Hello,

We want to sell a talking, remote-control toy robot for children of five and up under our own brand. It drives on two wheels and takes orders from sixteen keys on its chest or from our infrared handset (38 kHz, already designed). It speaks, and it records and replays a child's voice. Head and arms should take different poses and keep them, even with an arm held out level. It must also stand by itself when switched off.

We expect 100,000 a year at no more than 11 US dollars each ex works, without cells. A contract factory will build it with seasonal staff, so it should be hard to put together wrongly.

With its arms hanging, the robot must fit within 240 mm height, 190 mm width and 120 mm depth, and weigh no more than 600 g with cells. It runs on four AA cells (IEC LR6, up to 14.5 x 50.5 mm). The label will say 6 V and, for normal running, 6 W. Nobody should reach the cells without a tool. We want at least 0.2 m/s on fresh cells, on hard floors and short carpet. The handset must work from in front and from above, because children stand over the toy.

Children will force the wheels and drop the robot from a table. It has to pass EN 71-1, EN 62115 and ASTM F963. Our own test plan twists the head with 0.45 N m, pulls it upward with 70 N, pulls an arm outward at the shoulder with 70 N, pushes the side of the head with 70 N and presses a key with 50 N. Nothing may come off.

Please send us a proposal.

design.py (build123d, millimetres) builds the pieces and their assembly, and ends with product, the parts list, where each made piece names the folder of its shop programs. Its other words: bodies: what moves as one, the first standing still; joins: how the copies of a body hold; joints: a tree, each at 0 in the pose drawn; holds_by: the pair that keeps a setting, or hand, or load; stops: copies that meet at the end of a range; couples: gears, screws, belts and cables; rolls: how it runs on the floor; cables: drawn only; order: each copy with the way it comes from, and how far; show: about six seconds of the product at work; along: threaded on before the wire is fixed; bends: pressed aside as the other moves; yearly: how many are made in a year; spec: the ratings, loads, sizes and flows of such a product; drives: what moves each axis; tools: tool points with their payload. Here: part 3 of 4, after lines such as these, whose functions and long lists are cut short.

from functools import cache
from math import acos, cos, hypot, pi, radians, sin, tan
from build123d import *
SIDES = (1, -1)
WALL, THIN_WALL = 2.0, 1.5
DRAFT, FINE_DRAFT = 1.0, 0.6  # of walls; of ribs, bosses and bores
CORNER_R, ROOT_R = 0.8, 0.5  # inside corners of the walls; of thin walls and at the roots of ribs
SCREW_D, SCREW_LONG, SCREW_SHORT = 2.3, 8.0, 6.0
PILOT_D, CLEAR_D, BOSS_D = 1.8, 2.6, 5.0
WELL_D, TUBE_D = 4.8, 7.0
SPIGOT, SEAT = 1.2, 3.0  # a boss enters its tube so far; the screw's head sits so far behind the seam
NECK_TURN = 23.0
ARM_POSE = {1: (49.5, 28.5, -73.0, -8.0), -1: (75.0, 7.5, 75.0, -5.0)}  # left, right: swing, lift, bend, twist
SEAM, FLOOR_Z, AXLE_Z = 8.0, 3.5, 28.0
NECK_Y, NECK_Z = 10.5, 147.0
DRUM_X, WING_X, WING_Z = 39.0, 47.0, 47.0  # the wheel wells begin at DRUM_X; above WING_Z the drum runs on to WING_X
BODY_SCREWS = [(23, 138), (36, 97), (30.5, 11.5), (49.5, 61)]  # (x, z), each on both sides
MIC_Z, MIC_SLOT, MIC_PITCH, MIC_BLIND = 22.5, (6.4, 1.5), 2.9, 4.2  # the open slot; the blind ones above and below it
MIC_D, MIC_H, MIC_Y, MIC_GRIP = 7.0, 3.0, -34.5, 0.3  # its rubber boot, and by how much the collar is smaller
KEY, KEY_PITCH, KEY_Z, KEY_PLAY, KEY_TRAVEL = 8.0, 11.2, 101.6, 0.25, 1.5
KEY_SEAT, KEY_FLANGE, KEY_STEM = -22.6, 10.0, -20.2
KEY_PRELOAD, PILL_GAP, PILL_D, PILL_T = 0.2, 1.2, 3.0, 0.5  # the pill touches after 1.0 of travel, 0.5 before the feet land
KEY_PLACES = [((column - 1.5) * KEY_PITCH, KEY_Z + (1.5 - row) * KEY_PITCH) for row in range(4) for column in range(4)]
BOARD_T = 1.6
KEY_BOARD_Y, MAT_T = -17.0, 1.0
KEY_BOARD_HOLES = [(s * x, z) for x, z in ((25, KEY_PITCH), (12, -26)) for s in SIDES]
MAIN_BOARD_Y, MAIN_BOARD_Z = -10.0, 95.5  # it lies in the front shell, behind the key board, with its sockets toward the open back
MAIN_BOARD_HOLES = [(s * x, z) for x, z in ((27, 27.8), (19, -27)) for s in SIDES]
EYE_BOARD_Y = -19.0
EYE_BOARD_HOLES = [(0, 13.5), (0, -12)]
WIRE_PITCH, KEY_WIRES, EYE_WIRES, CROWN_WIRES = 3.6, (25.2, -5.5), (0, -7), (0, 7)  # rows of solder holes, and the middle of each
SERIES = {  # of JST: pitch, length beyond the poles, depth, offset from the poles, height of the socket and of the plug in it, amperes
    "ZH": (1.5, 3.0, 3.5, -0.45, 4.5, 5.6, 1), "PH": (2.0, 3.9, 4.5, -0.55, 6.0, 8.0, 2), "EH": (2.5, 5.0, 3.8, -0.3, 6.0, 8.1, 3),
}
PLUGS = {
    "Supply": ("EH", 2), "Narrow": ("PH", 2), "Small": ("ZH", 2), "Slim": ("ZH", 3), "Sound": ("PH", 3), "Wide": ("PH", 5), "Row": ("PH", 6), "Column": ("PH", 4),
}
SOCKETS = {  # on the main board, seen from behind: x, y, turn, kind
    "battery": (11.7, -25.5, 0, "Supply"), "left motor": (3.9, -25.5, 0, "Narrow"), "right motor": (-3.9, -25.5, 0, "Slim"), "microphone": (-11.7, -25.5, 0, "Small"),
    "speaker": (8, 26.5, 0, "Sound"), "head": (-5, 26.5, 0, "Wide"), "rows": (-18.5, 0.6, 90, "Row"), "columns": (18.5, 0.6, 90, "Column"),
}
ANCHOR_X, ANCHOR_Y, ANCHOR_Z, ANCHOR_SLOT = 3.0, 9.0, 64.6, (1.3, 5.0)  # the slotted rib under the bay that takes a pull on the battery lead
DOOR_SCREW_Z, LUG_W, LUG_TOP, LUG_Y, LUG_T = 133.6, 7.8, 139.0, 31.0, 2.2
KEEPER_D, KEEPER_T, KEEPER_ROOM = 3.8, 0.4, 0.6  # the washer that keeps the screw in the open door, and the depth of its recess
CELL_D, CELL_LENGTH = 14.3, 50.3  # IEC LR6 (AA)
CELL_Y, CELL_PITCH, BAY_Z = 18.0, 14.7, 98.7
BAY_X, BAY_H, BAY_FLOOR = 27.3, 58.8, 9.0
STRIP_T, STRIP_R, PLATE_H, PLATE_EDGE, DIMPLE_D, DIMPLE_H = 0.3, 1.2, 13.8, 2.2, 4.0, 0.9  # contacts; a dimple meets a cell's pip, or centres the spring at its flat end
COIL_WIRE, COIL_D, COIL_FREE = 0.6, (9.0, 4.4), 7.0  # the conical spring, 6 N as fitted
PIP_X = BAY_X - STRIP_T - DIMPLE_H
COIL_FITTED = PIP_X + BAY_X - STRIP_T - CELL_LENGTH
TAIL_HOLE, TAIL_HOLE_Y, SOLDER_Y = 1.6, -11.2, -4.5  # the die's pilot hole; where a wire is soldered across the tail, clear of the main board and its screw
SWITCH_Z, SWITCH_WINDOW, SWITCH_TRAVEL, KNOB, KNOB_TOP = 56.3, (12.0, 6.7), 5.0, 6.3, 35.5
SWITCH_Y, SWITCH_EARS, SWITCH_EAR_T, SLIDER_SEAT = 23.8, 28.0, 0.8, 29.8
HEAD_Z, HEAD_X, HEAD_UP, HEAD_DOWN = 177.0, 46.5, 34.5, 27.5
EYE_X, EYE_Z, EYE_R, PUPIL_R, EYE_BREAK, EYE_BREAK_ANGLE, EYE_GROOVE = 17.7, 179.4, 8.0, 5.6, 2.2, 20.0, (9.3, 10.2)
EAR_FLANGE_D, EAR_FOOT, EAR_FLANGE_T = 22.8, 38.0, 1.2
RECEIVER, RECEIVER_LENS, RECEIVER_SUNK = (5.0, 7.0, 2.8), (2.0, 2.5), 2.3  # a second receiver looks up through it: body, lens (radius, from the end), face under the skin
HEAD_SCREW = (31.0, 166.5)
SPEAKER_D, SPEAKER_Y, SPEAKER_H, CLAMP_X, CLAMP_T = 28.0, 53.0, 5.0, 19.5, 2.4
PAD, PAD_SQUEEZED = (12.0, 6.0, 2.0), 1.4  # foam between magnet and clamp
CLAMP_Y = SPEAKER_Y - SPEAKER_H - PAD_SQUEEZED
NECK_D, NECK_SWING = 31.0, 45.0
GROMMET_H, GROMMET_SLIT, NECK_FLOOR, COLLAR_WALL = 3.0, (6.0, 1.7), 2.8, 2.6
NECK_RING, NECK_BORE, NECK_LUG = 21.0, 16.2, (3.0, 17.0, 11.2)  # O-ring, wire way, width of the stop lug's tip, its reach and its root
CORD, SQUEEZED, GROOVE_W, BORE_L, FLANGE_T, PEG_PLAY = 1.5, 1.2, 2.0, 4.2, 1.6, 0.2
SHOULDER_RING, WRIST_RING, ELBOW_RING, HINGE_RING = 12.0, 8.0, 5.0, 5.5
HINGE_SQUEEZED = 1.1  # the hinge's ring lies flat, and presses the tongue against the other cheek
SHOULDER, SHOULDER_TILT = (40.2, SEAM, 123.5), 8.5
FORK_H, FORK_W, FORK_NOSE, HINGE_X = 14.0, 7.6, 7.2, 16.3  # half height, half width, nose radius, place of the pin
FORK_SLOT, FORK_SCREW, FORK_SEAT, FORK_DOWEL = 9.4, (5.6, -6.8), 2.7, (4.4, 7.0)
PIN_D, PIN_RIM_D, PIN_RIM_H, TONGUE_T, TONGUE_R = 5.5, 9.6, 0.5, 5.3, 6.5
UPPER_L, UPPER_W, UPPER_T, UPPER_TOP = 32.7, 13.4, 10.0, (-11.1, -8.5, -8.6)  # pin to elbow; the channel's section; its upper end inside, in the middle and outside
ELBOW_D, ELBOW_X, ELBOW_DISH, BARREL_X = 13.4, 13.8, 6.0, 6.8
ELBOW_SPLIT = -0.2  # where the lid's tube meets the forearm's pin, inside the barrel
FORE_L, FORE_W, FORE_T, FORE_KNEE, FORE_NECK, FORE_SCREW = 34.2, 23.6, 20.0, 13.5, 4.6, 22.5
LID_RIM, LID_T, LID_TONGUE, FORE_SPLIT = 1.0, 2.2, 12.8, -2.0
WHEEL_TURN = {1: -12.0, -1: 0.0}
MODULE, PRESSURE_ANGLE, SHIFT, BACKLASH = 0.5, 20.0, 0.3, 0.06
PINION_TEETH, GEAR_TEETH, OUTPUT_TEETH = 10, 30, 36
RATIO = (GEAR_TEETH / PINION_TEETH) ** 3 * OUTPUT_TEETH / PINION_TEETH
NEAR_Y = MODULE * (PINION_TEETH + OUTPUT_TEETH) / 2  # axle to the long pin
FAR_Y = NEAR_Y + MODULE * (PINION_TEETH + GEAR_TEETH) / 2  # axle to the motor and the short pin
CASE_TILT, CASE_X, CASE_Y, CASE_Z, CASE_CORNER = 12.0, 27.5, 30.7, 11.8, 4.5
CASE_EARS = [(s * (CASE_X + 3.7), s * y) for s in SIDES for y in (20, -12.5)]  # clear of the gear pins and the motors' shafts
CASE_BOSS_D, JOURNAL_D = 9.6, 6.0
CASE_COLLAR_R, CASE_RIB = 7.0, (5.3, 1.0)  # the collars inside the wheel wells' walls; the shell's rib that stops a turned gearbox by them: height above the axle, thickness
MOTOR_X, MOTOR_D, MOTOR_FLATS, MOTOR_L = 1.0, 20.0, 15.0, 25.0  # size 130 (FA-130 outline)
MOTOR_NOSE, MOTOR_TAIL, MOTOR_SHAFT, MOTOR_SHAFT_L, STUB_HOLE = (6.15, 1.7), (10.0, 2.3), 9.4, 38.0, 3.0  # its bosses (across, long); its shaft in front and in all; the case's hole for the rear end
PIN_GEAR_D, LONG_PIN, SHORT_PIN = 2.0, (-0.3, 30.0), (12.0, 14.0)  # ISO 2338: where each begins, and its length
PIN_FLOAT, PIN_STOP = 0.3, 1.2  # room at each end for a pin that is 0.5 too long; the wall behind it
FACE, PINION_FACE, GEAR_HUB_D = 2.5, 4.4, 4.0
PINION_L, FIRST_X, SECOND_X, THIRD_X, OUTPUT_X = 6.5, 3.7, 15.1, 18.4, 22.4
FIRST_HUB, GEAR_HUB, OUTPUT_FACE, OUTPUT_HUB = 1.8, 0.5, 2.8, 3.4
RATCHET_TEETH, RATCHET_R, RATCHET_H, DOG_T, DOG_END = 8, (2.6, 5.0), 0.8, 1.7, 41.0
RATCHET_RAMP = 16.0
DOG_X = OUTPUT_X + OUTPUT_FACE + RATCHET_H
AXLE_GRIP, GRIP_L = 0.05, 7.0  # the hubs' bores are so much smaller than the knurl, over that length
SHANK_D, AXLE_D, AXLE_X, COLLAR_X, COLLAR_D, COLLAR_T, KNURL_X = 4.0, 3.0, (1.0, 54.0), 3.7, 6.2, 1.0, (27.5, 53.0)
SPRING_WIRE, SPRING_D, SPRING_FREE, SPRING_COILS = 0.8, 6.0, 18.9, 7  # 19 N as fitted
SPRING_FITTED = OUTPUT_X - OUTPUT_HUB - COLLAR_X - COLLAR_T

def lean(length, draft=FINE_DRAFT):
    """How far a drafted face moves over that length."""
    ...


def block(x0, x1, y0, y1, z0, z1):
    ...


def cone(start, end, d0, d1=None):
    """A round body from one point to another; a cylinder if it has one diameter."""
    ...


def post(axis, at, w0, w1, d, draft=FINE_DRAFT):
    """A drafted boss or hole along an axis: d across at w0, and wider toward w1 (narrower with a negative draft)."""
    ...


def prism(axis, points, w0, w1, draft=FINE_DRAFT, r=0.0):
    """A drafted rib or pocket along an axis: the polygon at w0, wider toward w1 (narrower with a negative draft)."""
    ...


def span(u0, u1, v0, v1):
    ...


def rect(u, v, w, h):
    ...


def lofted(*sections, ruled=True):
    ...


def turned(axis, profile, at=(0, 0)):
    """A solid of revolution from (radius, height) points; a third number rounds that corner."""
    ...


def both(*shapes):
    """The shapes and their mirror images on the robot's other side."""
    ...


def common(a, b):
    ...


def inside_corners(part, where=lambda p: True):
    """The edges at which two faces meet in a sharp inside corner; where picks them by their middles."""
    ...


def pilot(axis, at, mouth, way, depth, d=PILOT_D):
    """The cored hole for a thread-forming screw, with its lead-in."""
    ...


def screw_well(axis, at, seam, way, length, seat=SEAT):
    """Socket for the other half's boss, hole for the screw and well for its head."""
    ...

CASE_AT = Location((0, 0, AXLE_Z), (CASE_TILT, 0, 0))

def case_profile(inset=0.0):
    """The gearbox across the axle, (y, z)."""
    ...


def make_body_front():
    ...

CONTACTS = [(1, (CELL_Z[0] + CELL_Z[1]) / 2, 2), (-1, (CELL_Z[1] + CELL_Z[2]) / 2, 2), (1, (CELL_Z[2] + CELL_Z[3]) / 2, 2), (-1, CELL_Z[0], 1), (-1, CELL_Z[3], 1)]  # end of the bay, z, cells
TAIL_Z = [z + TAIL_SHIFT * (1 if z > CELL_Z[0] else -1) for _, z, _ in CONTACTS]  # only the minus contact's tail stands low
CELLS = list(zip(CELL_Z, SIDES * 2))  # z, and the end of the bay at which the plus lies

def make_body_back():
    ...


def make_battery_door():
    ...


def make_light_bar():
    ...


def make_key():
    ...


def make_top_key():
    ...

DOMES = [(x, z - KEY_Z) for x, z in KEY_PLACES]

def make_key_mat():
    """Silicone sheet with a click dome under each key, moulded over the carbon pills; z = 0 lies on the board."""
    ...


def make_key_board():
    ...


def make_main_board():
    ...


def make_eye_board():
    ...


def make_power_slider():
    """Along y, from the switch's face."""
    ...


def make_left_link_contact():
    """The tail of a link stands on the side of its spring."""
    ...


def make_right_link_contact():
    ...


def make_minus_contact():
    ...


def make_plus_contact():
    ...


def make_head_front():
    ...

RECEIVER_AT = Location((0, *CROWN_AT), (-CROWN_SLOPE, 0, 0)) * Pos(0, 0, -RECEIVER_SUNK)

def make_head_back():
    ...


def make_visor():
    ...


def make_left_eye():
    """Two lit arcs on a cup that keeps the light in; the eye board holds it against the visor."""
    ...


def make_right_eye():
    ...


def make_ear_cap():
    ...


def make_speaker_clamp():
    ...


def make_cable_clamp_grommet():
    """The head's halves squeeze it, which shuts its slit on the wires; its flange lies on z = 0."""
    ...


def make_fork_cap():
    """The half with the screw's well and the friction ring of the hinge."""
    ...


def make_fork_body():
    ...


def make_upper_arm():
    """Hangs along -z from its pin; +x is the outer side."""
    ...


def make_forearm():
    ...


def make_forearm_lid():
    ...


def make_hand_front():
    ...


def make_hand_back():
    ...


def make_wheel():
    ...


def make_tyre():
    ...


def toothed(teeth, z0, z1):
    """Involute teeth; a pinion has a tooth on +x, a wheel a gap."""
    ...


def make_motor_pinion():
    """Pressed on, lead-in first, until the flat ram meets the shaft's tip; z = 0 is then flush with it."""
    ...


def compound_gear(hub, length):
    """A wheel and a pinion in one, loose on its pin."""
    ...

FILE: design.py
def make_first_gear():
    return compound_gear(FIRST_HUB, THIRD_X - FIRST_X - 0.2)


def make_idler_gear():
    return compound_gear(GEAR_HUB, GEAR_HUB + FACE + PINION_FACE)


def ratchet(z, way, turn):
    """A ring of V-shaped face teeth that stand on z."""
    inner, outer = RATCHET_R
    wide = lambda r, f: r * tan(radians(90 / RATCHET_TEETH + f * RATCHET_RAMP / 2))
    tooth = lofted(*([(r, s * wide(r, f), z + way * h) for s, f, h in ((1, 1, 0), (1, -1, RATCHET_H - 0.05), (-1, -1, RATCHET_H - 0.05), (-1, 1, 0))] for r in (inner, outer - 0.3)))
    return [tooth.rotate(Axis.Z, 360 * (k + turn) / RATCHET_TEETH) for k in range(RATCHET_TEETH)]

def make_output_gear():
    """Slides on the axle; its spring presses its face teeth into the dog's."""
    with BuildPart() as gear:
        add([toothed(OUTPUT_TEETH, 0, OUTPUT_FACE), post("z", (0, 0), -OUTPUT_HUB, 0, SPRING_D + 0.2)])
        add(ratchet(OUTPUT_FACE, 1, 0))
        Hole(SHANK_D / 2 + 0.1)
    return gear.part


def make_clutch_dog():
    """Pressed over the axle's knurl until its countersink sits on the shoulder; its sleeve is the axle's outer journal."""
    length, bore = DOG_END - DOG_X, (AXLE_D - AXLE_GRIP) / 2
    with BuildPart() as dog:
        add(turned("z", [(SHANK_D / 2, 0), (RATCHET_R[1], 0), (RATCHET_R[1], DOG_T), (JOURNAL_D / 2, DOG_T), (JOURNAL_D / 2 - lean(length), length), (bore + 0.2, length), (bore, length - 0.8), (bore, SHANK_D / 2 - bore)]))
        add(ratchet(0, -1, 0.5))
    return dog.part


def axle_profile():
    shank, r, (start, end) = SHANK_D / 2, AXLE_D / 2, AXLE_X
    collar = [(shank, COLLAR_X), (COLLAR_D / 2, COLLAR_X), (COLLAR_D / 2, COLLAR_X + COLLAR_T), (shank, COLLAR_X + COLLAR_T)]
    return [(0, start), (shank - 0.3, start), (shank, start + 0.3), *collar, (shank, DOG_X), (r, DOG_X + shank - r), (r, end - 0.5), (r - 0.4, end), (0, end)]


def make_axle():
    with BuildPart() as axle:
        with BuildSketch(Plane.XZ):
            Polygon(*axle_profile(), align=None)
        revolve(axis=Axis.Z)
    return axle.part


def make_clutch_spring():
    with BuildPart() as spring:
        with BuildSketch():
            Circle(SPRING_D / 2)
            Circle(SPRING_D / 2 - SPRING_WIRE, mode=Mode.SUBTRACT)
        extrude(amount=SPRING_FITTED)
    return spring.part


def twice(*shapes):
    """The shapes of the left train, and the same turned about z for the right."""
    return [*shapes, *(s.rotate(Axis.Z, 180) for s in shapes)]


def case_box(inset):
    x = CASE_X - inset
    return common(prism("x", case_profile(inset), -x - 1, x + 1, 0), lofted(*([(u, v, z) for u, v in rect(0, 0, 2 * (x - lean(z)), 80)] for z in (-15, 0, 15))))


def terminal_windows():
    return twice(prism("z", rect(MOTOR_X - MOTOR_L + 2.4, FAR_Y, 4.4, 8.4), CASE_Z - 2, CASE_Z + 1))


def pin_seat(y, pin, grow=0.0):
    """The pocket of a gear pin."""
    return cone((pin[0] - PIN_FLOAT - grow, y, 0), (sum(pin) + PIN_FLOAT + grow, y, 0), PIN_GEAR_D + 2 * grow)


def case_half(up):
    """The gearbox's half above (1) or below the plane of its shafts."""
    floor, wall, disc = up * (CASE_Z - 0.5), CASE_X - THIN_WALL, DOG_X + DOG_T + 0.1
    rear, tail, flats, dog = MOTOR_X - MOTOR_L - 0.15, MOTOR_TAIL[0] / 2 + 0.04, MOTOR_FLATS / 2 + 0.15, RATCHET_R[1] + 0.4
    walls = [
        span(MOTOR_X + 0.15, FIRST_X - 0.25, -4, CASE_Y),  # motor face, inner ends of the axle and the long pin
        span(LONG_PIN[0] - PIN_FLOAT - PIN_STOP, LONG_PIN[0] - PIN_FLOAT - 0.02, NEAR_Y - 2, NEAR_Y + 2),  # the long pin's stop
        span(SHORT_PIN[0] - PIN_STOP, SECOND_X - 0.25, NEAR_Y + 3.8, CASE_Y),  # the two ends of the short pin
        span(SECOND_X + GEAR_HUB + FACE + PINION_FACE + 0.25, CASE_X, FAR_Y - 2, FAR_Y + 2),
        span(-CASE_X, rear, FAR_Y - flats, CASE_Y),  # the motor's rear boss and inner flat
        span(-CASE_X, MOTOR_X + 0.5, FAR_Y - flats - 1.2, FAR_Y - flats),
    ]
    shaft = lambda y, x0, x1, d: cone((x0, y, 0), (x1, y, 0), d)
    with BuildPart() as half:
        add(case_box(0))
        add(twice(turned("x", [(0, wall), (dog + THIN_WALL, wall), (dog + THIN_WALL, disc + THIN_WALL), (CASE_BOSS_D / 2, disc + THIN_WALL + 0.3), (CASE_BOSS_D / 2, DRUM_X + 0.4), (0, DRUM_X + 0.4)])))
        add(twice(turned("x", [(0, DRUM_X - 3.3), (CASE_COLLAR_R, DRUM_X - 3.3), (CASE_COLLAR_R, DRUM_X - 1.8), (0, DRUM_X - 1.8)]))[up > 0 :])  # the lid has no collar on the left, under the shell's rib
        add(twice(turned("x", [(0, wall), (BOSS_D / 2, wall), (BOSS_D / 2, sum(LONG_PIN) + PIN_FLOAT + PIN_STOP, 0.8), (0, sum(LONG_PIN) + PIN_FLOAT + PIN_STOP)], (NEAR_Y, 0))))  # the long pin's outer seat
        add(case_box(THIN_WALL), mode=Mode.SUBTRACT)
        add([common(w, case_box(0.7)) for w in twice(*(prism("z", w, 0, floor) for w in walls))])
        add(block(-50, 50, -50, 50, 0, -up * 20), mode=Mode.SUBTRACT)
        fillet(inside_corners(half.part, lambda p: abs(p.X) < wall + 0.1), ROOT_R)
        add(twice(
            shaft(0, 0, FIRST_X, SHANK_D + 0.15), turned("x", [(0, wall - 1), (dog, wall - 1), (dog, disc), (2, disc + 0.2), (0, disc + 0.2)]), shaft(0, wall, DRUM_X + 1, JOURNAL_D + 0.2),
            pin_seat(NEAR_Y, LONG_PIN), pin_seat(FAR_Y, SHORT_PIN), shaft(FAR_Y, 0, FIRST_X + 0.5, MOTOR_NOSE[0] + 0.08),
            turned("x", [(0, rear + 1), (tail, rear + 1), (tail, rear + 0.05 - MOTOR_TAIL[1]), (STUB_HOLE / 2, rear - MOTOR_TAIL[1]), (STUB_HOLE / 2, -CASE_X - 1), (0, -CASE_X - 1)], (FAR_Y, 0)),
            shaft(FAR_Y, SECOND_X + 0.1, SECOND_X + FACE + 1, MODULE * (GEAR_TEETH + 2.4)),
        ), mode=Mode.SUBTRACT)
        for x, y in CASE_EARS:
            web = span(x, x / abs(x) * (CASE_X - 0.7), y - 1, y + 1)
            if up > 0:
                add(post("z", (x, y), 0, SEAT, TUBE_D + 1.4, -FINE_DRAFT))
                add(screw_well("z", (x, y), 0, 1, SEAT + 1), mode=Mode.SUBTRACT)
            else:
                add([post("z", (x, y), 0, -7, BOSS_D + 0.2, -FINE_DRAFT), post("z", (x, y), SPIGOT, 0, BOSS_D), prism("z", web, 0, -6.5, -FINE_DRAFT)])
                add(pilot("z", (x, y), SPIGOT, -1, 7), mode=Mode.SUBTRACT)
        if up > 0:
            add(terminal_windows(), mode=Mode.SUBTRACT)
    return half.part


def make_gearbox_base():
    return case_half(-1)


def make_gearbox_lid():
    return case_half(1)


# ---------------------------------------------------------------- bought parts
def screw(length):
    """Pan head, cross recess, for plastics."""
    r = SCREW_D / 2
    with BuildPart() as part:
        add(turned("z", [(0, -length), (0.25, -length), (r, 1.85 - length), (r, 0), (2.2, 0), (2.2, 1.1), (1.45, 1.9), (0, 1.9)]))
        with Locations((0, 0, 1.9)):
            Box(2.4, 0.55, 2, mode=Mode.SUBTRACT)
            Box(0.55, 2.4, 2, mode=Mode.SUBTRACT)
    return part.part


def make_screw_keeper():
    """The door's screw cuts its thread through it, and then cannot fall out of the door."""
    with BuildPart() as washer:
        Cylinder(KEEPER_D / 2, KEEPER_T, align=(Align.CENTER, Align.CENTER, Align.MIN))
        Hole(PILOT_D / 2)
    return washer.part


def o_ring(bore):
    with BuildPart() as ring:
        Torus((bore + CORD) / 2, CORD / 2)
    return ring.part


def dowel(length):
    with BuildPart() as pin:
        Cylinder(PIN_GEAR_D / 2, length, align=(Align.CENTER, Align.CENTER, Align.MIN))
        chamfer(pin.edges().filter_by(GeomType.CIRCLE), 0.2)
    return pin.part


def make_cell():
    r = CELL_D / 2
    with BuildPart() as cell:
        add(turned("z", [(0, 0), (r - 0.4, 0), (r, 0.5), (r, 48.6), (r - 0.4, 49.1), (2.55, 49.1), (2.55, CELL_LENGTH), (0, CELL_LENGTH)]))
    return cell.part


def make_cell_spring():
    (foot, tip), w = (d / 2 for d in COIL_D), COIL_WIRE
    with BuildPart() as spring:
        add(turned("z", [(foot - w, 0), (foot, 0), (foot, w), (tip, COIL_FITTED), (tip - w, COIL_FITTED), (tip - w, COIL_FITTED - w)]))
    return spring.part


def make_carbon_pill():
    with BuildPart() as pill:
        Cylinder(PILL_D / 2, PILL_T, align=(Align.CENTER, Align.CENTER, Align.MIN))
    return pill.part


def make_crown_receiver():
    """Its lens looks along z from the face at z = 0; three trimmed leads point to -y, and are OUT, GND and VS in the order of x."""
    (wide, long, thick), (r, end) = RECEIVER, RECEIVER_LENS
    with BuildPart() as receiver:
        Sphere(r, arc_size1=0, align=(Align.CENTER, Align.CENTER, Align.MIN))
        add(block(-wide / 2, wide / 2, end - long, end, -thick, 0))
        add([block(x - 0.25, x + 0.25, end - long - 4, end - long, -1.7, -1.3) for x in (-2.2, 0, 2.2)])
    return receiver.part


def make_motor():
    """Can and end cap along -z, with two solder tabs on the side."""
    with BuildPart() as motor:
        with BuildSketch():
            Circle(MOTOR_D / 2)
            Rectangle(MOTOR_FLATS, MOTOR_D + 1, mode=Mode.INTERSECT)
        extrude(amount=-MOTOR_L)
        add([cone((0, 0, 0), (0, 0, MOTOR_NOSE[1]), MOTOR_NOSE[0]), cone((0, 0, -MOTOR_L), (0, 0, -MOTOR_L - MOTOR_TAIL[1]), MOTOR_TAIL[0])])
        add([block(x - 0.8, x + 0.8, 9, CASE_Z + 1.5, 2.2 - MOTOR_L, 2.6 - MOTOR_L) for x in (-2.5, 2.5)])
        Hole(PIN_GEAR_D / 2 + 0.03)
    return motor.part


def make_motor_shaft():
    with BuildPart() as shaft:
        add(cone((0, 0, MOTOR_SHAFT - MOTOR_SHAFT_L), (0, 0, MOTOR_SHAFT), PIN_GEAR_D))
        chamfer(shaft.edges().filter_by(GeomType.CIRCLE), 0.3)
    return shaft.part


def make_switch():
    """Along y; y = 0 is the face of its ears."""
    with BuildPart() as switch:
        add([prism("y", rect(0, 0, SWITCH_EARS + 4.6, 5), 0, -SWITCH_EAR_T, 0, 2.3), block(-8, 8, 0, -7.5, -3.5, 3.5)])
        add([block(x - 1, x + 1, -7.5, -11, -0.25, 0.25) for x in (-5, 0, 5)])
        add([*both(post("y", (SWITCH_EARS / 2, 0), 1, -2, CLEAR_D, 0)), block(-1.5 - SWITCH_TRAVEL / 2, 1.5 + SWITCH_TRAVEL / 2, 1, -3, -1.55, 1.55)], mode=Mode.SUBTRACT)
    return switch.part


def make_switch_lever():
    with BuildPart() as lever:
        add(block(-1.5, 1.5, -2.95, 6, -1.5, 1.5))
    return lever.part


def make_speaker():
    r = SPEAKER_D / 2
    with BuildPart() as speaker:
        add(turned("z", [(0, 1), (5, 1), (r - 2, 0.4), (r - 2, 0), (r, 0), (r, 2), (8.5, 2.8), (8, SPEAKER_H), (0, SPEAKER_H)]))
        add(block(-4, 4, -12.5, -9.5, 1.6, 3.3))
    return speaker.part


def socket(kind):
    """An upright JST header; the slot in its wall keys the plug."""
    series, poles = PLUGS[kind]
    pitch, ends, deep, y, high, _, _ = SERIES[series]
    row = pitch * (poles - 1)
    with BuildPart() as shroud:
        add(prism("z", rect(0, y, row + ends, deep), 0, high, 0))
        add([prism("z", rect(0, y, row + ends - 1.2, deep - 1.2), 1.4, high, 0), prism("z", rect(0, y + deep / 2 - 0.3, row - 0.7, 1), 2.5, high, 0)], mode=Mode.SUBTRACT)
    return shroud.part


def plug(kind):
    series, poles = PLUGS[kind]
    pitch, ends, deep, y, _, top, _ = SERIES[series]
    row = pitch * (poles - 1)
    with BuildPart() as housing:
        add([prism("z", rect(0, y, row + ends - 1.16, deep - 1.16), 1.4, top - 1, 0), prism("z", rect(0, y + deep / 2 - 0.4, row - 1, 0.8), 3, top - 1, 0), prism("z", rect(0, y, row + ends, deep), top - 1, top, 0)])
    return housing.part


def make_speaker_pad():
    with BuildPart() as pad:
        Box(*PAD, align=(Align.CENTER, Align.CENTER, Align.MIN))
    return pad.part


def make_microphone():
    with BuildPart() as capsule:
        Cylinder(MIC_D / 2, MIC_H, align=(Align.CENTER, Align.CENTER, Align.MIN))
    return capsule.part


# ---------------------------------------------------------------- where everything stands
X, Y, Z = Vector(1, 0, 0), Vector(0, 1, 0), Vector(0, 0, 1)
HEAD_AT = Location((0, NECK_Y, 0), (0, 0, NECK_TURN)) * Location((0, -NECK_Y, 0))
TRAIN_AT = {s: CASE_AT * Rot(0, 0, 90 - 90 * s) for s in SIDES}
FORK_AT = {s: Pos(s * SHOULDER[0], *SHOULDER[1:]) * Rot(0, 0, 90 - 90 * s) * Rot(0, -SHOULDER_TILT, 0) * Rot(ARM_POSE[s][0], 0, 0) for s in SIDES}
UPPER_AT = {s: FORK_AT[s] * Pos(HINGE_X, 0, 0) * Rot(0, -ARM_POSE[s][1], 0) for s in SIDES}
FORE_AT = {s: UPPER_AT[s] * Pos(0, 0, -UPPER_L) * Rot(ARM_POSE[s][2], 0, 0) for s in SIDES}
HAND_AT = {s: FORE_AT[s] * Pos(0, 0, -FORE_L) * Rot(0, 0, ARM_POSE[s][3]) for s in SIDES}


def facing(at, way):
    """A place whose z points that way."""
    return Plane(at, z_dir=way).location


def upright(y, z):
    """A place for a board or mat whose top faces the front."""
    return Plane.XZ.offset(-y).location * Pos(0, z)


MAIN_BOARD_AT = Plane((0, MAIN_BOARD_Y, MAIN_BOARD_Z), x_dir=-X, z_dir=Y).location
SOCKET_AT = {name: MAIN_BOARD_AT * Location((x, y, BOARD_T), (0, 0, turn)) for name, (x, y, turn, _) in SOCKETS.items()}
PLUGS_AT = {kind: [SOCKET_AT[name] for name, (*_, its) in SOCKETS.items() if its == kind] for kind in PLUGS}


def in_train(s, x, y=0.0, turn=0.0):
    """A place on one of a gear train's shafts."""
    return TRAIN_AT[s] * Pos(x, y, 0) * Plane.YZ.location * Rot(0, 0, turn)


if __name__ == "__main__":
    long_screw, short_screw, cell, motor, motor_shaft = screw(SCREW_LONG), screw(SCREW_SHORT), make_cell(), make_motor(), make_motor_shaft()
    plain_key, top_key, left_link_contact, ear_cap = make_key(), make_top_key(), make_left_link_contact(), make_ear_cap()
    fork_cap, fork_body, upper_arm, forearm, forearm_lid, hand_front, hand_back = make_fork_cap(), make_fork_body(), make_upper_arm(), make_forearm(), make_forearm_lid(), make_hand_front(), make_hand_back()
    pinion, first_gear, idler_gear, output_gear, dog, axle, spring, wheel, tyre = make_motor_pinion(), make_first_gear(), make_idler_gear(), make_output_gear(), make_clutch_dog(), make_axle(), make_clutch_spring(), make_wheel(), make_tyre()
    pill, cell_spring = make_carbon_pill(), make_cell_spring()
    contact_at = [Plane((s * BAY_X, BAY_FLOOR, z), x_dir=s * Z, z_dir=-s * X).location for s, z, _ in CONTACTS]
    assembly = Compound(children=[
        Location() * make_body_front(),  # Body front-1
        Location() * make_body_back(),  # Body back-1
        *[facing((s * x, SEAM + SEAT, z), Y) * long_screw for x, z in BODY_SCREWS for s in SIDES],  # Shell screw
        Location() * make_light_bar(),  # Light bar-1
        *[Pos(x, KEY_SEAT, z) * top_key for x, z in KEY_PLACES[:4]],  # Top key
        *[Pos(x, KEY_SEAT, z) * plain_key for x, z in KEY_PLACES[4:]],  # Key
        upright(KEY_BOARD_Y, KEY_Z) * make_key_mat(),  # Key mat-1
        *[upright(KEY_BOARD_Y, KEY_Z) * Pos(*at, PILL_GAP) * pill for at in DOMES],  # Carbon pill
        upright(KEY_BOARD_Y + BOARD_T, KEY_Z) * make_key_board(),  # Key board-1
        MAIN_BOARD_AT * make_main_board(),  # Main board-1
        *[at * socket("Supply") for at in PLUGS_AT["Supply"]],  # Supply socket
        *[at * socket("Narrow") for at in PLUGS_AT["Narrow"]],  # Narrow socket
        *[at * socket("Small") for at in PLUGS_AT["Small"]],  # Small socket
        *[at * socket("Slim") for at in PLUGS_AT["Slim"]],  # Slim socket
        *[at * socket("Sound") for at in PLUGS_AT["Sound"]],  # Sound socket
        *[at * socket("Wide") for at in PLUGS_AT["Wide"]],  # Wide socket
        *[at * socket("Row") for at in PLUGS_AT["Row"]],  # Row socket
        *[at * socket("Column") for at in PLUGS_AT["Column"]],  # Column socket
        *[at * plug("Supply") for at in PLUGS_AT["Supply"]],  # Supply plug
        *[at * plug("Narrow") for at in PLUGS_AT["Narrow"]],  # Narrow plug
        *[at * plug("Small") for at in PLUGS_AT["Small"]],  # Small plug
        *[at * plug("Slim") for at in PLUGS_AT["Slim"]],  # Slim plug
        *[at * plug("Sound") for at in PLUGS_AT["Sound"]],  # Sound plug
        *[at * plug("Wide") for at in PLUGS_AT["Wide"]],  # Wide plug
        *[at * plug("Row") for at in PLUGS_AT["Row"]],  # Row plug
        *[at * plug("Column") for at in PLUGS_AT["Column"]],  # Column plug
        facing((0, MIC_Y, MIC_Z), Y) * make_microphone(),  # Microphone-1
        Pos(-SWITCH_TRAVEL / 2, SWITCH_Y, SWITCH_Z) * make_power_slider(),  # Power slider-1
        Pos(0, SWITCH_Y, SWITCH_Z) * make_switch(),  # Switch-1
        Pos(-SWITCH_TRAVEL / 2, SWITCH_Y, SWITCH_Z) * make_switch_lever(),  # Switch lever-1
        *[facing((s * SWITCH_EARS / 2, SWITCH_Y - SWITCH_EAR_T, SWITCH_Z), -Y) * short_screw for s in SIDES],  # Short screw
        *[at * left_link_contact for at in contact_at[:3:2]],  # Left link contact
        contact_at[1] * make_right_link_contact(),  # Right link contact-1
        contact_at[3] * make_minus_contact(),  # Minus contact-1
        contact_at[4] * make_plus_contact(),  # Plus contact-1
        *[facing((s * (STRIP_T - BAY_X), CELL_Y, z), s * X) * cell_spring for z, s in CELLS],  # Cell spring
        *[facing((s * (PIP_X - CELL_LENGTH), CELL_Y, z), s * X) * cell for z, s in CELLS],  # Cell
        Location() * make_battery_door(),  # Battery door-1
        CASE_AT * make_gearbox_base(),  # Gearbox base-1
        CASE_AT * make_gearbox_lid(),  # Gearbox lid-1
        *[CASE_AT * Pos(x, y, SEAT) * long_screw for x, y in CASE_EARS],  # Shell screw
        *[in_train(s, MOTOR_X, FAR_Y) * motor for s in SIDES],  # Motor
        *[in_train(s, MOTOR_X, FAR_Y) * motor_shaft for s in SIDES],  # Motor shaft
        *[in_train(s, MOTOR_X + MOTOR_SHAFT, FAR_Y) * Rot(180, 0, 0) * pinion for s in SIDES],  # Motor pinion
        *[in_train(s, LONG_PIN[0], NEAR_Y) * dowel(LONG_PIN[1]) for s in SIDES],  # Long gear pin
        *[in_train(s, SHORT_PIN[0], FAR_Y) * dowel(SHORT_PIN[1]) for s in SIDES],  # Short gear pin
        *[in_train(s, FIRST_X, NEAR_Y) * first_gear for s in SIDES],  # First gear
        *[in_train(s, x, y) * idler_gear for x, y in ((SECOND_X, FAR_Y), (THIRD_X, NEAR_Y)) for s in SIDES],  # Idler gear
        *[in_train(s, OUTPUT_X) * output_gear for s in SIDES],  # Output gear
        *[in_train(s, DOG_X) * dog for s in SIDES],  # Clutch dog
        *[in_train(s, COLLAR_X + COLLAR_T) * spring for s in SIDES],  # Clutch spring
        *[in_train(s, 0) * axle for s in SIDES],  # Axle
        *[in_train(s, 0, 0, WHEEL_TURN[s] - s * CASE_TILT) * wheel for s in SIDES],  # Wheel
        *[in_train(s, 0) * tyre for s in SIDES],  # Tyre
        HEAD_AT * make_head_front(),  # Head front-1
        HEAD_AT * make_head_back(),  # Head back-1
        *[HEAD_AT * facing((s * HEAD_SCREW[0], NECK_Y + SEAT, HEAD_SCREW[1]), Y) * long_screw for s in SIDES],  # Shell screw
        HEAD_AT * make_visor(),  # Visor-1
        HEAD_AT * make_left_eye(),  # Left eye-1
        HEAD_AT * make_right_eye(),  # Right eye-1
        HEAD_AT * upright(EYE_BOARD_Y + BOARD_T, EYE_Z) * make_eye_board(),  # Eye board-1
        *[HEAD_AT * facing((x, EYE_BOARD_Y + BOARD_T, EYE_Z + z), Y) * long_screw for x, z in EYE_BOARD_HOLES],  # Shell screw
        *[HEAD_AT * facing((s * EAR_FOOT, NECK_Y, HEAD_Z), s * X) * ear_cap for s in SIDES],  # Ear cap
        HEAD_AT * RECEIVER_AT * make_crown_receiver(),  # Crown receiver-1
        HEAD_AT * upright(SPEAKER_Y, HEAD_Z) * make_speaker(),  # Speaker-1
        HEAD_AT * upright(SPEAKER_Y - SPEAKER_H, HEAD_Z) * make_speaker_pad(),  # Speaker pad-1
        HEAD_AT * upright(CLAMP_Y, HEAD_Z) * make_speaker_clamp(),  # Speaker clamp-1
        *[HEAD_AT * facing((s * CLAMP_X, CLAMP_Y - CLAMP_T, HEAD_Z), -Y) * long_screw for s in SIDES],  # Shell screw
        Pos(0, NECK_Y, NECK_Z - BORE_L / 2) * o_ring(NECK_RING),  # Neck ring-1
        HEAD_AT * Pos(0, NECK_Y, NECK_Z + NECK_FLOOR + 0.1) * make_cable_clamp_grommet(),  # Cable clamp grommet-1
        *[FORK_AT[s] * fork_cap for s in SIDES],  # Fork cap
        *[FORK_AT[s] * fork_body for s in SIDES],  # Fork body
        *[FORK_AT[s] * facing((FORK_SCREW[0], -FORK_SEAT, FORK_SCREW[1]), -Y) * long_screw for s in SIDES],  # Shell screw
        *[FORK_AT[s] * facing((-BORE_L / 2, 0, 0), X) * o_ring(SHOULDER_RING) for s in SIDES],  # Shoulder ring
        *[FORK_AT[s] * facing((HINGE_X, -(TONGUE_T + 0.1 + HINGE_SQUEEZED) / 2, 0), Y) * o_ring(HINGE_RING) for s in SIDES],  # Hinge ring
        *[UPPER_AT[s] * upper_arm for s in SIDES],  # Upper arm
        *[FORE_AT[s] * forearm for s in SIDES],  # Forearm
        *[FORE_AT[s] * forearm_lid for s in SIDES],  # Forearm lid
        *[FORE_AT[s] * facing((FORE_SPLIT - SEAT, 0, -FORE_SCREW), -X) * long_screw for s in SIDES],  # Shell screw
        *[FORE_AT[s] * facing((BARREL_X - 0.2 - GROOVE_W / 2, 0, 0), X) * o_ring(ELBOW_RING) for s in SIDES],  # Elbow ring
        *[HAND_AT[s] * hand_front for s in SIDES],  # Hand front
        *[HAND_AT[s] * hand_back for s in SIDES],  # Hand back
        *[HAND_AT[s] * Pos(0, 0, BORE_L / 2) * o_ring(WRIST_RING) for s in SIDES],  # Wrist ring
        *[facing((x, KEY_BOARD_Y + BOARD_T, KEY_Z + z), Y) * long_screw for x, z in KEY_BOARD_HOLES],  # Shell screw
        facing((0, LUG_Y + LUG_T, DOOR_SCREW_Z), Y) * long_screw,  # Shell screw-27
        facing((0, LUG_Y - KEEPER_ROOM, DOOR_SCREW_Z), Y) * make_screw_keeper(),  # Screw keeper-1
        *[FORE_AT[s] * facing((ELBOW_SPLIT - SEAT, 0, 0), -X) * long_screw for s in SIDES],  # Shell screw
        *[facing((x, MAIN_BOARD_Y + BOARD_T, MAIN_BOARD_Z + z), Y) * long_screw for x, z in MAIN_BOARD_HOLES],  # Shell screw
    ])


# ---------------------------------------------------------------- the product
BLUE, BLACK, RED, WHITE = "#9db1dc plastic", "#151515 plastic", "#e5261c plastic", "#f2f0e8 plastic"
HANDED = {1: ("left", 1), -1: ("right", 2)}
LIFT_RANGE, LIFT_PAST_HEAD, BEND_RANGE = (3.0, 163.0), 35.0, 90.0
KEYS = [*(f"Top key-{n}" for n in range(1, 5)), *(f"Key-{n}" for n in range(1, 13))]
MOTOR = "brushed motor 130, 6 V 2 W, 7800 rpm, knurled shaft, with suppression capacitors"
SWITCH = "slide switch 1P2T 6 V 2 A with detent, ears 28 mm"


def made(name, material, finish, **more):
    return {name: {"folder": name.lower().replace(" ", "_"), "material": material, "finish": finish, **more}}


def copies(name, *numbers):
    return [f"{name}-{n}" for n in numbers]


def point(place, at=(0, 0, 0)):
    return [round(v, 3) for v in (place * Pos(*at)).position]


def way(place, along):
    return [round(v, 5) for v in (place * Pos(*along)).position - place.position]


def put(names, place=Location(), along=None, travel=40, **more):
    step = {"put": names if isinstance(names, list) else [names], **more}
    return {**step, "from": way(place, along), "travel": travel} if along else step


def hinge(name, on, moves, place, axis, **more):
    return {"name": name, "type": "hinge", "on": on, "moves": moves, "at": point(place), "axis": way(place, axis), **more}

def arm(s):
    """Bodies, joints, stops and assembly of one arm."""
    (side, n), (_, lift, bend, _) = HANDED[s], ARM_POSE[s]
    fork, upper, fore, hand = (f"{side} {link}" for link in ("fork", "upper arm", "forearm", "hand"))
    lifts, bends = [v - lift for v in LIFT_RANGE], [-BEND_RANGE - bend, BEND_RANGE - bend]
    return {
        "bodies": {
            fork: [f"Fork cap-{n}", f"Fork body-{n}", f"Shell screw-{18 + n}", f"Shoulder ring-{n}", f"Hinge ring-{n}"],
            upper: [f"Upper arm-{n}"],
            fore: [f"Forearm-{n}", f"Forearm lid-{n}", *copies("Shell screw", 20 + n, 27 + n), f"Elbow ring-{n}"],
            hand: [f"Hand front-{n}", f"Hand back-{n}", f"Wrist ring-{n}"],
        },
        "joints": [
            hinge(f"{side} swing", "body", fork, FORK_AT[s], (1, 0, 0), after={f"{side} lift": LIFT_PAST_HEAD - lift}, holds_by=[f"Shoulder ring-{n}", "Body front-1"]),
            hinge(f"{side} lift", fork, upper, UPPER_AT[s], (0, -1, 0), range=lifts, holds_by=[f"Hinge ring-{n}", f"Upper arm-{n}"]),
            hinge(f"{side} elbow", upper, fore, FORE_AT[s], (1, 0, 0), range=bends, holds_by=[f"Elbow ring-{n}", f"Upper arm-{n}"]),
            hinge(f"{side} wrist", fore, hand, HAND_AT[s], (0, 0, 1), holds_by=[f"Wrist ring-{n}", f"Forearm-{n}"]),
        ],
        "stops": [*({"joint": f"{side} lift", "at": v, "between": [f"Upper arm-{n}", f"Fork body-{n}"]} for v in lifts), *({"joint": f"{side} elbow", "at": v, "between": [f"Forearm-{n}", f"Upper arm-{n}"]} for v in bends)],
        "order": {"group": f"{side} arm", "steps": [
            put(f"Forearm-{n}"),
            {"group": f"{side} claw", "steps": [put(f"Hand back-{n}"), put(f"Hand front-{n}", HAND_AT[s], (0, -1, 0), 20), put(f"Wrist ring-{n}", HAND_AT[s], (0, 0, 1), 10)]},
            put(f"@{side} claw", FORE_AT[s], (-1, 0, 0)),
            put(f"Elbow ring-{n}", FORE_AT[s], (-1, 0, 0)),
            put(f"Upper arm-{n}", FORE_AT[s], (-1, 0, 0)),
            put(f"Forearm lid-{n}", FORE_AT[s], (-1, 0, 0)),
            put(copies("Shell screw", 20 + n, 27 + n), FORE_AT[s], (-1, 0, 0), 25),
            put(f"Fork body-{n}", FORK_AT[s], (0, 1, 0), 15),
            put(f"Hinge ring-{n}", FORK_AT[s], (0, -1, 0), 15),
            put(f"Fork cap-{n}", FORK_AT[s], (0, -1, 0), 15),
            put(f"Shell screw-{18 + n}", FORK_AT[s], (0, -1, 0), 20),
            put(f"Shoulder ring-{n}", FORK_AT[s], (-1, 0, 0), 10),
        ]},
    }


def train(s):
    """Bodies, joints, meshes and assembly of one wheel's drive."""
    side, n = HANDED[s]
    shafts = [  # from the wheel to the motor: body, y, its gear
        (f"{side} wheel", 0, f"Output gear-{n}"), (f"{side} third gear", NEAR_Y, f"Idler gear-{n + 2}"), (f"{side} second gear", FAR_Y, f"Idler gear-{n}"),
        (f"{side} first gear", NEAR_Y, f"First gear-{n}"), (f"{side} rotor", FAR_Y, f"Motor pinion-{n}"),
    ]
    bodies = {name: [gear] for name, _, gear in shafts}
    bodies[f"{side} wheel"] += [f"{piece}-{n}" for piece in ("Axle", "Clutch dog", "Clutch spring", "Wheel", "Tyre")]
    bodies[f"{side} rotor"].append(f"Motor shaft-{n}")
    out = lambda names, sign=1, travel=30: put(names, TRAIN_AT[s], (sign, 0, 0), travel)
    return {
        "bodies": bodies,
        "joints": [hinge(name, "body", name, TRAIN_AT[s] * Pos(OUTPUT_X, y, 0), (s, 0, 0)) for name, y, _ in shafts],
        "couples": [{"follows": b[0], "drive": a[0], "ratio": -teeth / PINION_TEETH, "between": [b[2], a[2]]} for a, b, teeth in zip(shafts, shafts[1:], (OUTPUT_TEETH, *[GEAR_TEETH] * 3))],
        "joins": [[f"Motor pinion-{n}", f"Motor shaft-{n}", "press"], [f"Clutch dog-{n}", f"Axle-{n}", "press"], [f"Wheel-{n}", f"Axle-{n}", "press"], [f"Tyre-{n}", f"Wheel-{n}", "press"]],
        "order": [
            {"group": f"{side} train", "steps": [
                put(f"Long gear pin-{n}"), out(f"First gear-{n}", -1), out(f"Idler gear-{n + 2}"),
                {"group": f"{side} motor", "steps": [put([f"Motor-{n}", f"Motor shaft-{n}"]), out(f"Motor pinion-{n}")]},
                put(f"@{side} motor", TRAIN_AT[s], (0, 1, 0), 20),
                {"group": f"{side} short pin", "steps": [put(f"Short gear pin-{n}"), out(f"Idler gear-{n}")]},
                put(f"@{side} short pin", TRAIN_AT[s], (0, 1, 0), 20),
                {"group": f"{side} axle", "steps": [  # dog and wheel are pressed on while the axle stands on an anvil, outside the case
                    put(f"Axle-{n}"), out(f"Clutch spring-{n}", 1, 60), out(f"Output gear-{n}", 1, 45), out(f"Clutch dog-{n}", 1, 40),
                    {"group": f"{side} road wheel", "steps": [put(f"Wheel-{n}"), out(f"Tyre-{n}", -1, 20)]}, out(f"@{side} road wheel", 1, 25),
                ]},
                put(f"@{side} axle", TRAIN_AT[s], (0, -1, 0), 20),
            ]},
            put(f"@{side} train", CASE_AT, (0, 0, 1)),
        ],
    }


def station(at, heading, place=Location(), body="body"):
    """A point on a wire's way, with the wire's direction there."""
    return [body, point(place, at), way(place, Vector(heading).normalized())]


def in_head(at, heading):
    return station(at, heading, HEAD_AT, "head")


def wire(d, colour, stations):
    return {"d": d, "finish": f"{colour} plastic", "through": stations}


def pole(name, k):
    """Where a wire leaves its plug, k pitches from the middle."""
    pitch, *_, top, _ = SERIES[PLUGS[SOCKETS[name][-1]][0]]
    return k * pitch, 0, top


def lead(name, d, colours, route):
    """The wires that leave one plug; a pole without a colour is empty. route(k): the stations of the wire k pitches from the plug's middle."""
    places = [n - (len(colours) - 1) / 2 for n in range(len(colours))]
    return [wire(d, colour, [station(pole(name, k), (0, 0, 1), SOCKET_AT[name]), *route(k)]) for k, colour in zip(places, colours) if colour]


def off_board(name, k, sign, r=4.6):
    """Where a wire has turned to run up (1) or down behind the main board."""
    (x, z, _, _), (along, _, top) = SOCKETS[name], pole(name, k)
    return station((-x - along, MAIN_BOARD_Y + BOARD_T + top + r, MAIN_BOARD_Z + z + r * sign), (0, 0, sign))


TAIL_X, TAIL_Y, PIN_Y, PIN_Z = STRIP_T + 0.62 - BAY_X, BAY_FLOOR + SOLDER_Y, SWITCH_Y - 10, SWITCH_Z + 0.87  # where wires lie on the end contacts and the switch's pins


def battery_route(k):
    """The only lead from one shell to the other. Its 210 mm let them lie open side by side, and coil up between board and bay; it is knotted behind the anchor."""
    out, y = 1.4 * k, ANCHOR_Y + ANCHOR_SLOT[1] / 2 + 1.4 * k
    coil = [
        ((-12.3 - out, 3, 100), (0, 0, 1)), ((0, 2.4, 113 + out), (1, 0, 0)), ((12.3 + out, 2.4, 97), (0, 0, -1)), ((2.5, 2.4, 79 - out), (-1, 0, 0)),
        ((-7.5 - out, 4, 92), (0, 0, 1)), ((1, 5.6, 105 + out), (1, 0, 0)), ((10 + out, 5.6, 92), (0.1, 0, -1)), ((13 + out, 5.6, 71), (0, 0, -1)),
    ]
    start = [off_board("battery", k, 1), *(station(*p) for p in coil), *(station((ANCHOR_X + x, y, ANCHOR_Z), (-1, 0, 0)) for x in (2, -2))]
    if k < 0:
        return [*start, station((-18, 4.5, 65), (-1, -0.25, 0.1)), *(station((TAIL_X, TAIL_Y, TAIL_Z[3] + z), (0, 0, 1)) for z in (-3, 2.5))]
    return [*start, station((-2.9, PIN_Y - 0.7, (ANCHOR_Z + PIN_Z) / 2), (0, 0.1, -1)), station((0.9, PIN_Y, PIN_Z), (1, 0, 0))]


def switch_wire():
    """From the plus contact down the bay's floor to the switch, all in the back shell."""
    return wire(1.2, "red", [
        *(station((TAIL_X, TAIL_Y, TAIL_Z[4] + z), (0, 0, -1)) for z in (2.5, -3)), station((-21, 5.5, 109.5), (1, 0.2, -0.8)), *(station((-15.8, 6.7, z), (0, 0, -1)) for z in (100, 70)),
        station((-12.5, 11, 59), (0.8, 0.6, -0.7)), station((0.5 - SWITCH_TRAVEL, PIN_Y, PIN_Z), (1, 0, 0)),
    ])


def motor_route(s):
    x, z, f = MOTOR_X - MOTOR_L + 2.4, CASE_Z + 1, s if s > 0 else s / 2  # the right plug's wires are two pitches apart
    return lambda k: [off_board(f"{HANDED[s][0]} motor", k, -1), station((-2 * f * k - 15, 3 * s - 2, 22), (-0.8, 0.1, -1), TRAIN_AT[s]), *(station((x - 1.6 * f * k, y, z), (0, 1, 0), TRAIN_AT[s]) for y in (12, FAR_Y + 5 * f * k))]


def microphone_route(k):
    x = 11 - 1.6 * k
    return [
        off_board("microphone", k, -1, 2.6), station((x, -11, 48), (0, -1, -1)),
        station((x, -24, 35.9), (0, -1, -0.22)), station((x, -29, 34.3), (0, -1, -0.7)), station((x, -32.2, 28.6), (0, 0, -1)),  # round the gearbox's nose
        *(station((u, MIC_Y + MIC_H + 0.35, MIC_Z + 1.6 * k), (-1, 0, 0)) for u in (6, 0)),
    ]


def key_route(s):
    """Round the edge of the main board to the key board."""
    x, z = KEY_WIRES
    return lambda k: [
        station((s * (x - 3.35), 5.5, KEY_Z + z + 2.6 * k), (s, 0, 0.15 * k)),
        *(station((s * x, y, KEY_Z + z + pitch * k), (0, -1, 0)) for y, pitch in ((-0.4, 3.2), (KEY_BOARD_Y + BOARD_T, WIRE_PITCH))),
    ]


def neck_route(name, layer, k):
    """Up to the grommet in the neck, in a fold that lets the plug be lifted and the wires twist as the head turns."""
    x = -SOCKETS[name][0]
    fold = [((x - 1.9 * k, 0.2, 130.4), (0, -1, 0)), ((0.9 * x - 1.8 * k, -3.4, 133.9 - layer / 2), (-x / 40, 0, 1)), ((0.6 * x - 1.6 * k, 1, 137.6 - layer), (-x / 20, 1, 0))]
    return [off_board(name, k, 1), *(station(*p) for p in fold), *(in_head((-1.1 * k, NECK_Y + 0.45 * layer, NECK_Z + z), (0, 0, 1)) for z in (-3, 8))]


def eye_route(k):
    return [*neck_route("head", -1, k), in_head((-2.4 * k, -4, EYE_Z - 9), (0, -1, 0.3)), in_head((-WIRE_PITCH * k, EYE_BOARD_Y + BOARD_T, EYE_Z + EYE_WIRES[1]), (0, -1, 0))]


def speaker_route(k):
    """With a loop in the head, so that its halves can lie side by side."""
    loop = [((-13, 12, 167 - 1.2 * k), (-1, 0, 0.5)), ((-26 - 1.2 * k, 17, 181), (0, 0.3, 1)), ((-4, 25, 195 + 1.2 * k), (1, 0.2, 0)), ((22 + 1.2 * k, 29, 179), (0, 0.1, -1)), ((9, 34 + 1.2 * k, 166), (-1, 0.5, 0))]
    return [*neck_route("speaker", 1, k), *(in_head(*p) for p in loop), in_head((2 * k, SPEAKER_Y - 3.3, HEAD_Z - 11), (0, 1, 0))]


def crown_wire(k, colour):
    """From the eye board to the receiver in the crown, with the same slack."""
    out = 1.4 * k
    loop = [((-16, -5 - out, 182), (-1, 0.2, -0.3)), ((-24 - out, 2, 189), (0.2, 0.3, 1)), ((0, 3, 198 + out), (1, 0, 0)), ((24, 8, 189 + out), (0, 1, 0)), ((12, 13 - out, 200), (-1, 0, 0.7))]
    pin = station((-2.2 * k, RECEIVER_LENS[1] - RECEIVER[1] - 4, -1.5), (0, 1, 0), HEAD_AT * RECEIVER_AT, "head")
    return wire(0.8, colour, [in_head((-WIRE_PITCH * k, EYE_BOARD_Y + BOARD_T, EYE_Z + CROWN_WIRES[1]), (0, 1, 0)), *(in_head(*p) for p in loop), pin])


RIBBON = ("brown", "red", "orange", "yellow", "green", "blue")
ARMS, TRAINS = [arm(s) for s in SIDES], [train(s) for s in SIDES]
HEAD = ["Head front-1", "Head back-1", "Visor-1", "Left eye-1", "Right eye-1", "Eye board-1", "Crown receiver-1", "Speaker-1", "Speaker pad-1", "Speaker clamp-1", "Neck ring-1", "Cable clamp grommet-1", *copies("Ear cap", 1, 2), *copies("Shell screw", *range(13, 19))]
SOCKET_COPIES, PLUG_COPIES = ([name for kind, places in PLUGS_AT.items() for name in copies(f"{kind} {part}", *range(1, len(places) + 1))] for part in ("socket", "plug"))
PILLS, CONTACT_COPIES = copies("Carbon pill", *range(1, len(DOMES) + 1)), ["Left link contact-1", "Right link contact-1", "Left link contact-2", "Minus contact-1", "Plus contact-1"]
SPRUNG = {CONTACT_COPIES[c]: f"Cell spring-{n}" for n, (z, s) in enumerate(CELLS, 1) for c, (end, middle, _) in enumerate(CONTACTS) if end == -s and abs(middle - z) < CELL_PITCH * 0.6}
NECK_RANGE = [-NECK_SWING - NECK_TURN, NECK_SWING - NECK_TURN]
AHEAD, BEHIND, WORLD = (0, -1, 0), (0, 1, 0), Location()

product = {
    "name": "Robo toy robot",
    "yearly": 100000,
    "pieces": {
        **{k: v for name in ("Body front", "Body back", "Battery door", "Power slider", "Head front", "Head back", "Upper arm", "Forearm", "Forearm lid") for k, v in made(name, "ABS", BLUE).items()},
        **{k: v for name in ("Ear cap", "Fork cap", "Fork body", "Hand front", "Hand back", "Wheel", "Speaker clamp") for k, v in made(name, "ABS", BLACK).items()},
        **made("Key", "ABS", RED), **made("Top key", "ABS", RED),
        **made("Gearbox base", "ABS", "grey plastic"), **made("Gearbox lid", "ABS", "grey plastic"),
        **made("Visor", "PC", "#0c0c0e plastic"),  # smoked so that it passes infrared
        **made("Left eye", "PC", "#ffffff plastic"), **made("Right eye", "PC", "#ffffff plastic"), **made("Light bar", "PC", "#d9a012 plastic"),
        **made("Key mat", "silicone", "light grey rubber"), **made("Tyre", "TPE", "black rubber"), **made("Cable clamp grommet", "TPE", "black rubber"),
        **made("Motor pinion", "acetal (POM)", WHITE), **made("Idler gear", "acetal (POM)", WHITE), **made("Clutch dog", "acetal (POM)", WHITE),
        **made("First gear", "PA6", WHITE), **made("Output gear", "PA6", WHITE),
        **made("Axle", "cold-heading steel C10C", "nickel"), **made("Clutch spring", "spring steel", "steel"),
        **{k: v for name in ("Left link contact", "Right link contact", "Minus contact", "Plus contact") for k, v in made(name, "brass C260", "nickel").items()},
        **{k: v for name in ("Main board", "Key board", "Eye board") for k, v in made(name, "FR4", "green").items()},
        "Shell screw": {"bought": f"TAPPING {SCREW_D}x{SCREW_LONG:g}"},
        "Short screw": {"bought": f"TAPPING {SCREW_D}x{SCREW_SHORT:g}"},
        "Screw keeper": {"bought": f"nylon retaining washer {PILOT_D} x {KEEPER_D} x {KEEPER_T}", "material": "PA6", "finish": BLACK, "grams": 0.005},
        "Long gear pin": {"bought": f"ISO2338 2x{LONG_PIN[1]:g}"},
        "Short gear pin": {"bought": f"ISO2338 2x{SHORT_PIN[1]:g}"},
        "Cell": {"bought": "CELL AA", "grams": 23},
        "Cell spring": {"bought": f"conical battery spring AA, nickel plated, wire {COIL_WIRE:g}, {COIL_D[0]:g} to {COIL_D[1]:g} across, {COIL_FREE:g} long free, 1.4 N/mm", "material": "spring steel", "finish": "nickel", "grams": 0.2},
        "Carbon pill": {"bought": f"conductive carbon pill for keypads {PILL_D:g} x {PILL_T:g}, 100 ohm", "material": "silicone", "finish": "black rubber", "grams": 0.006},
        "Crown receiver": {"bought": "infrared receiver TSOP38238, 38 kHz, 3.3 V", "material": "PC", "finish": BLACK, "grams": 0.3},
        **{f"{name} ring": {"bought": f"ORING {bore:g}x{CORD:g}"} for name, bore in (("Neck", NECK_RING), ("Shoulder", SHOULDER_RING), ("Hinge", HINGE_RING), ("Elbow", ELBOW_RING), ("Wrist", WRIST_RING))},
        "Motor": {"bought": MOTOR, "material": "steel", "finish": "zinc steel", "grams": 17},
        "Motor shaft": {"bought": MOTOR, "material": "steel", "finish": "steel", "grams": 0.93},
        "Switch": {"bought": SWITCH, "material": "steel", "finish": "zinc steel", "grams": 2.5},
        "Switch lever": {"bought": SWITCH, "material": "PA6", "finish": BLACK, "grams": 0.2},
        **{f"{kind} {part}": {"bought": f"JST {series} {part}, {poles} poles, {SERIES[series][-1]} A", "material": "PA6", "finish": WHITE, "grams": 0.06 * poles} for kind, (series, poles) in PLUGS.items() for part in ("socket", "plug")},
        "Speaker": {"bought": "speaker 28 mm, 8 ohm 0.5 W", "material": "steel", "finish": "zinc steel", "grams": 6},
        "Speaker pad": {"bought": "self-adhesive EVA foam pad {:g} x {:g} x {:g}".format(*PAD), "material": "foam", "finish": "black rubber", "grams": 0.02},
        "Microphone": {"bought": "electret microphone 6 mm 3 V in a rubber boot", "material": "rubber", "finish": "black rubber", "grams": 0.4},
    },
    "bodies": {
        "body": ["Body front-1"], "head": HEAD, "slider": ["Power slider-1", "Switch lever-1"],
        **{name: members for unit in (*ARMS, *TRAINS) for name, members in unit["bodies"].items()},
        **{f"key {n}": [name] for n, name in enumerate(KEYS, 1)},
    },
    "joins": [
        *(join for unit in TRAINS for join in unit["joins"]),
        *([f"Hand front-{n}", f"Hand back-{n}", "glue"] for n in (1, 2)),
        *([name, "Body back-1", "snap"] for name in CONTACT_COPIES),
        *([spring, plate, "solder"] for plate, spring in SPRUNG.items()),
        *(["Key mat-1", name, "overmould"] for name in PILLS),
        ["Crown receiver-1", "Head back-1", "glue"],
        ["Microphone-1", "Body front-1", "press"],
        ["Speaker pad-1", "Speaker-1", "glue"],
        ["Cable clamp grommet-1", "Head front-1", "clamp"],
        *([name, "Main board-1", "solder"] for name in SOCKET_COPIES),
        *([a, b, "press"] for a, b in zip(PLUG_COPIES, SOCKET_COPIES)),  # the plugs hold by their contacts and a detent, and pull out again
    ],
    "joints": [
        *(joint for unit in (*TRAINS, *ARMS) for joint in unit["joints"]),
        hinge("neck", "body", "head", Pos(0, NECK_Y, NECK_Z), (0, 0, 1), range=NECK_RANGE, holds_by=["Neck ring-1", "Body front-1"]),
        {"name": "power", "type": "slide", "on": "body", "moves": "slider", "at": [0, SWITCH_Y, SWITCH_Z], "axis": [1, 0, 0], "range": [0, SWITCH_TRAVEL], "holds_by": ["Switch lever-1", "Switch-1"]},
        *({"name": f"key {n}", "type": "slide", "on": "body", "moves": f"key {n}", "at": [x, KEY_SEAT, z], "axis": [0, 1, 0], "range": [0, KEY_TRAVEL]} for n, (x, z) in enumerate(KEY_PLACES, 1)),
    ],
    "stops": [
        *(stop for unit in ARMS for stop in unit["stops"]),
        *({"joint": "neck", "at": v, "between": ["Head front-1", "Body front-1"]} for v in NECK_RANGE),
        *({"joint": "power", "at": v, "between": ["Switch lever-1", "Switch-1"]} for v in (0, SWITCH_TRAVEL)),
        *({"joint": f"key {n}", "at": v, "between": [name, other]} for n, name in enumerate(KEYS, 1) for v, other in ((0, "Body front-1"), (KEY_TRAVEL, "Key board-1"))),
    ],
    "bends": [["Key mat-1", name] for name in KEYS],
    "couples": [mesh for unit in TRAINS for mesh in unit["couples"]],
    # 7800 rpm and 0.7 mN m at the motor, 97:1 at 65 %; the ratchet slips at the peak, and the driver's limit is 0.1 N m.
    "drives": [{"joint": f"{side} wheel", "by": [f"Motor-{n}", f"Motor shaft-{n}"], "rated": 0.044, "peak": 0.08, "speed": round(7800 * 6 / RATIO), "brake": False} for side, n in HANDED.values()],
    "tools": [{"on": f"Hand front-{n}", "at": point(HAND_AT[s], (0, 0, -14)), "payload_kg": 0} for s, (_, n) in HANDED.items()],  # the claws are rigid and carry nothing
    "rolls": {"along": [0, -1, 0], "wheels": [["left wheel", "Tyre-1"], ["right wheel", "Tyre-2"]]},
    # Rails. 6 V, 1.3 A at most from four AA cells: plus contact, slide switch (the only hard stop; it cuts the drives), battery lead, resettable fuse, a MOSFET that blocks reversed cells.
    #        3.3 V, 0.03 A from a microamp low-dropout regulator behind a diode and 220 uF: controller, flash, light bar and receivers. It keeps 2.7 V when both motors start on cells of 1.1 V.
    #        3.3 V, 0.2 A from a second regulator that the controller switches: the bridge amplifier and the microphone stage.
    # Each motor (0.25 A at its rating, 0.4 A when the ratchet slips) hangs on half a DRV8847 by its motor lead. The driver locks out shoot-through and holds the current to 0.5 A;
    # the controller reads that current and stops a stalled motor after a second. There are no brakes, encoders or fans.
    # The speaker hangs on the amplifier (0.5 W, push-pull) by the speaker lead, the microphone on its transistor stage by the microphone lead.
    # The keys reach the controller by the row and column leads, and the light bar by the row lead. The head lead brings the eyes 6 V and their MOSFET, and serves both infrared receivers, whose open outputs share a wire.
    "cables": [
        *lead("battery", 1.2, ("black", "red"), battery_route),
        switch_wire(),
        *(each for s in SIDES for each in lead(f"{HANDED[s][0]} motor", 1.1, ("red", "black") if s > 0 else ("red", None, "black"), motor_route(s))),
        *lead("microphone", 0.7, ("white", "black"), microphone_route),
        *lead("rows", 0.8, RIBBON, key_route(1)),
        *lead("columns", 0.8, RIBBON[:4], key_route(-1)),
        *lead("head", 0.9, RIBBON[:5], eye_route),
        *lead("speaker", 0.9, ("blue", None, "white"), speaker_route),
        *(crown_wire(k, colour) for k, colour in zip((-1, 0, 1), ("orange", "red", "yellow"))),
    ],
    "order": [
        put("Body front-1"),
        put(["Light bar-1", "Microphone-1", *KEYS], WORLD, BEHIND, 50),
        {"group": "keypad", "steps": [put("Key mat-1"), put(PILLS, WORLD, BEHIND, 5)]},  # they come out of the mould as one
        put("@keypad", WORLD, BEHIND),
        put("Key board-1", WORLD, BEHIND),
        put(copies("Shell screw", 23, 24, 25, 26), WORLD, BEHIND),
        {"group": "main board", "steps": [put("Main board-1"), put(SOCKET_COPIES, WORLD, BEHIND, 10)]},
        put("@main board", WORLD, BEHIND, 30),
        put(copies("Shell screw", 30, 31, 32, 33), WORLD, BEHIND, 30),
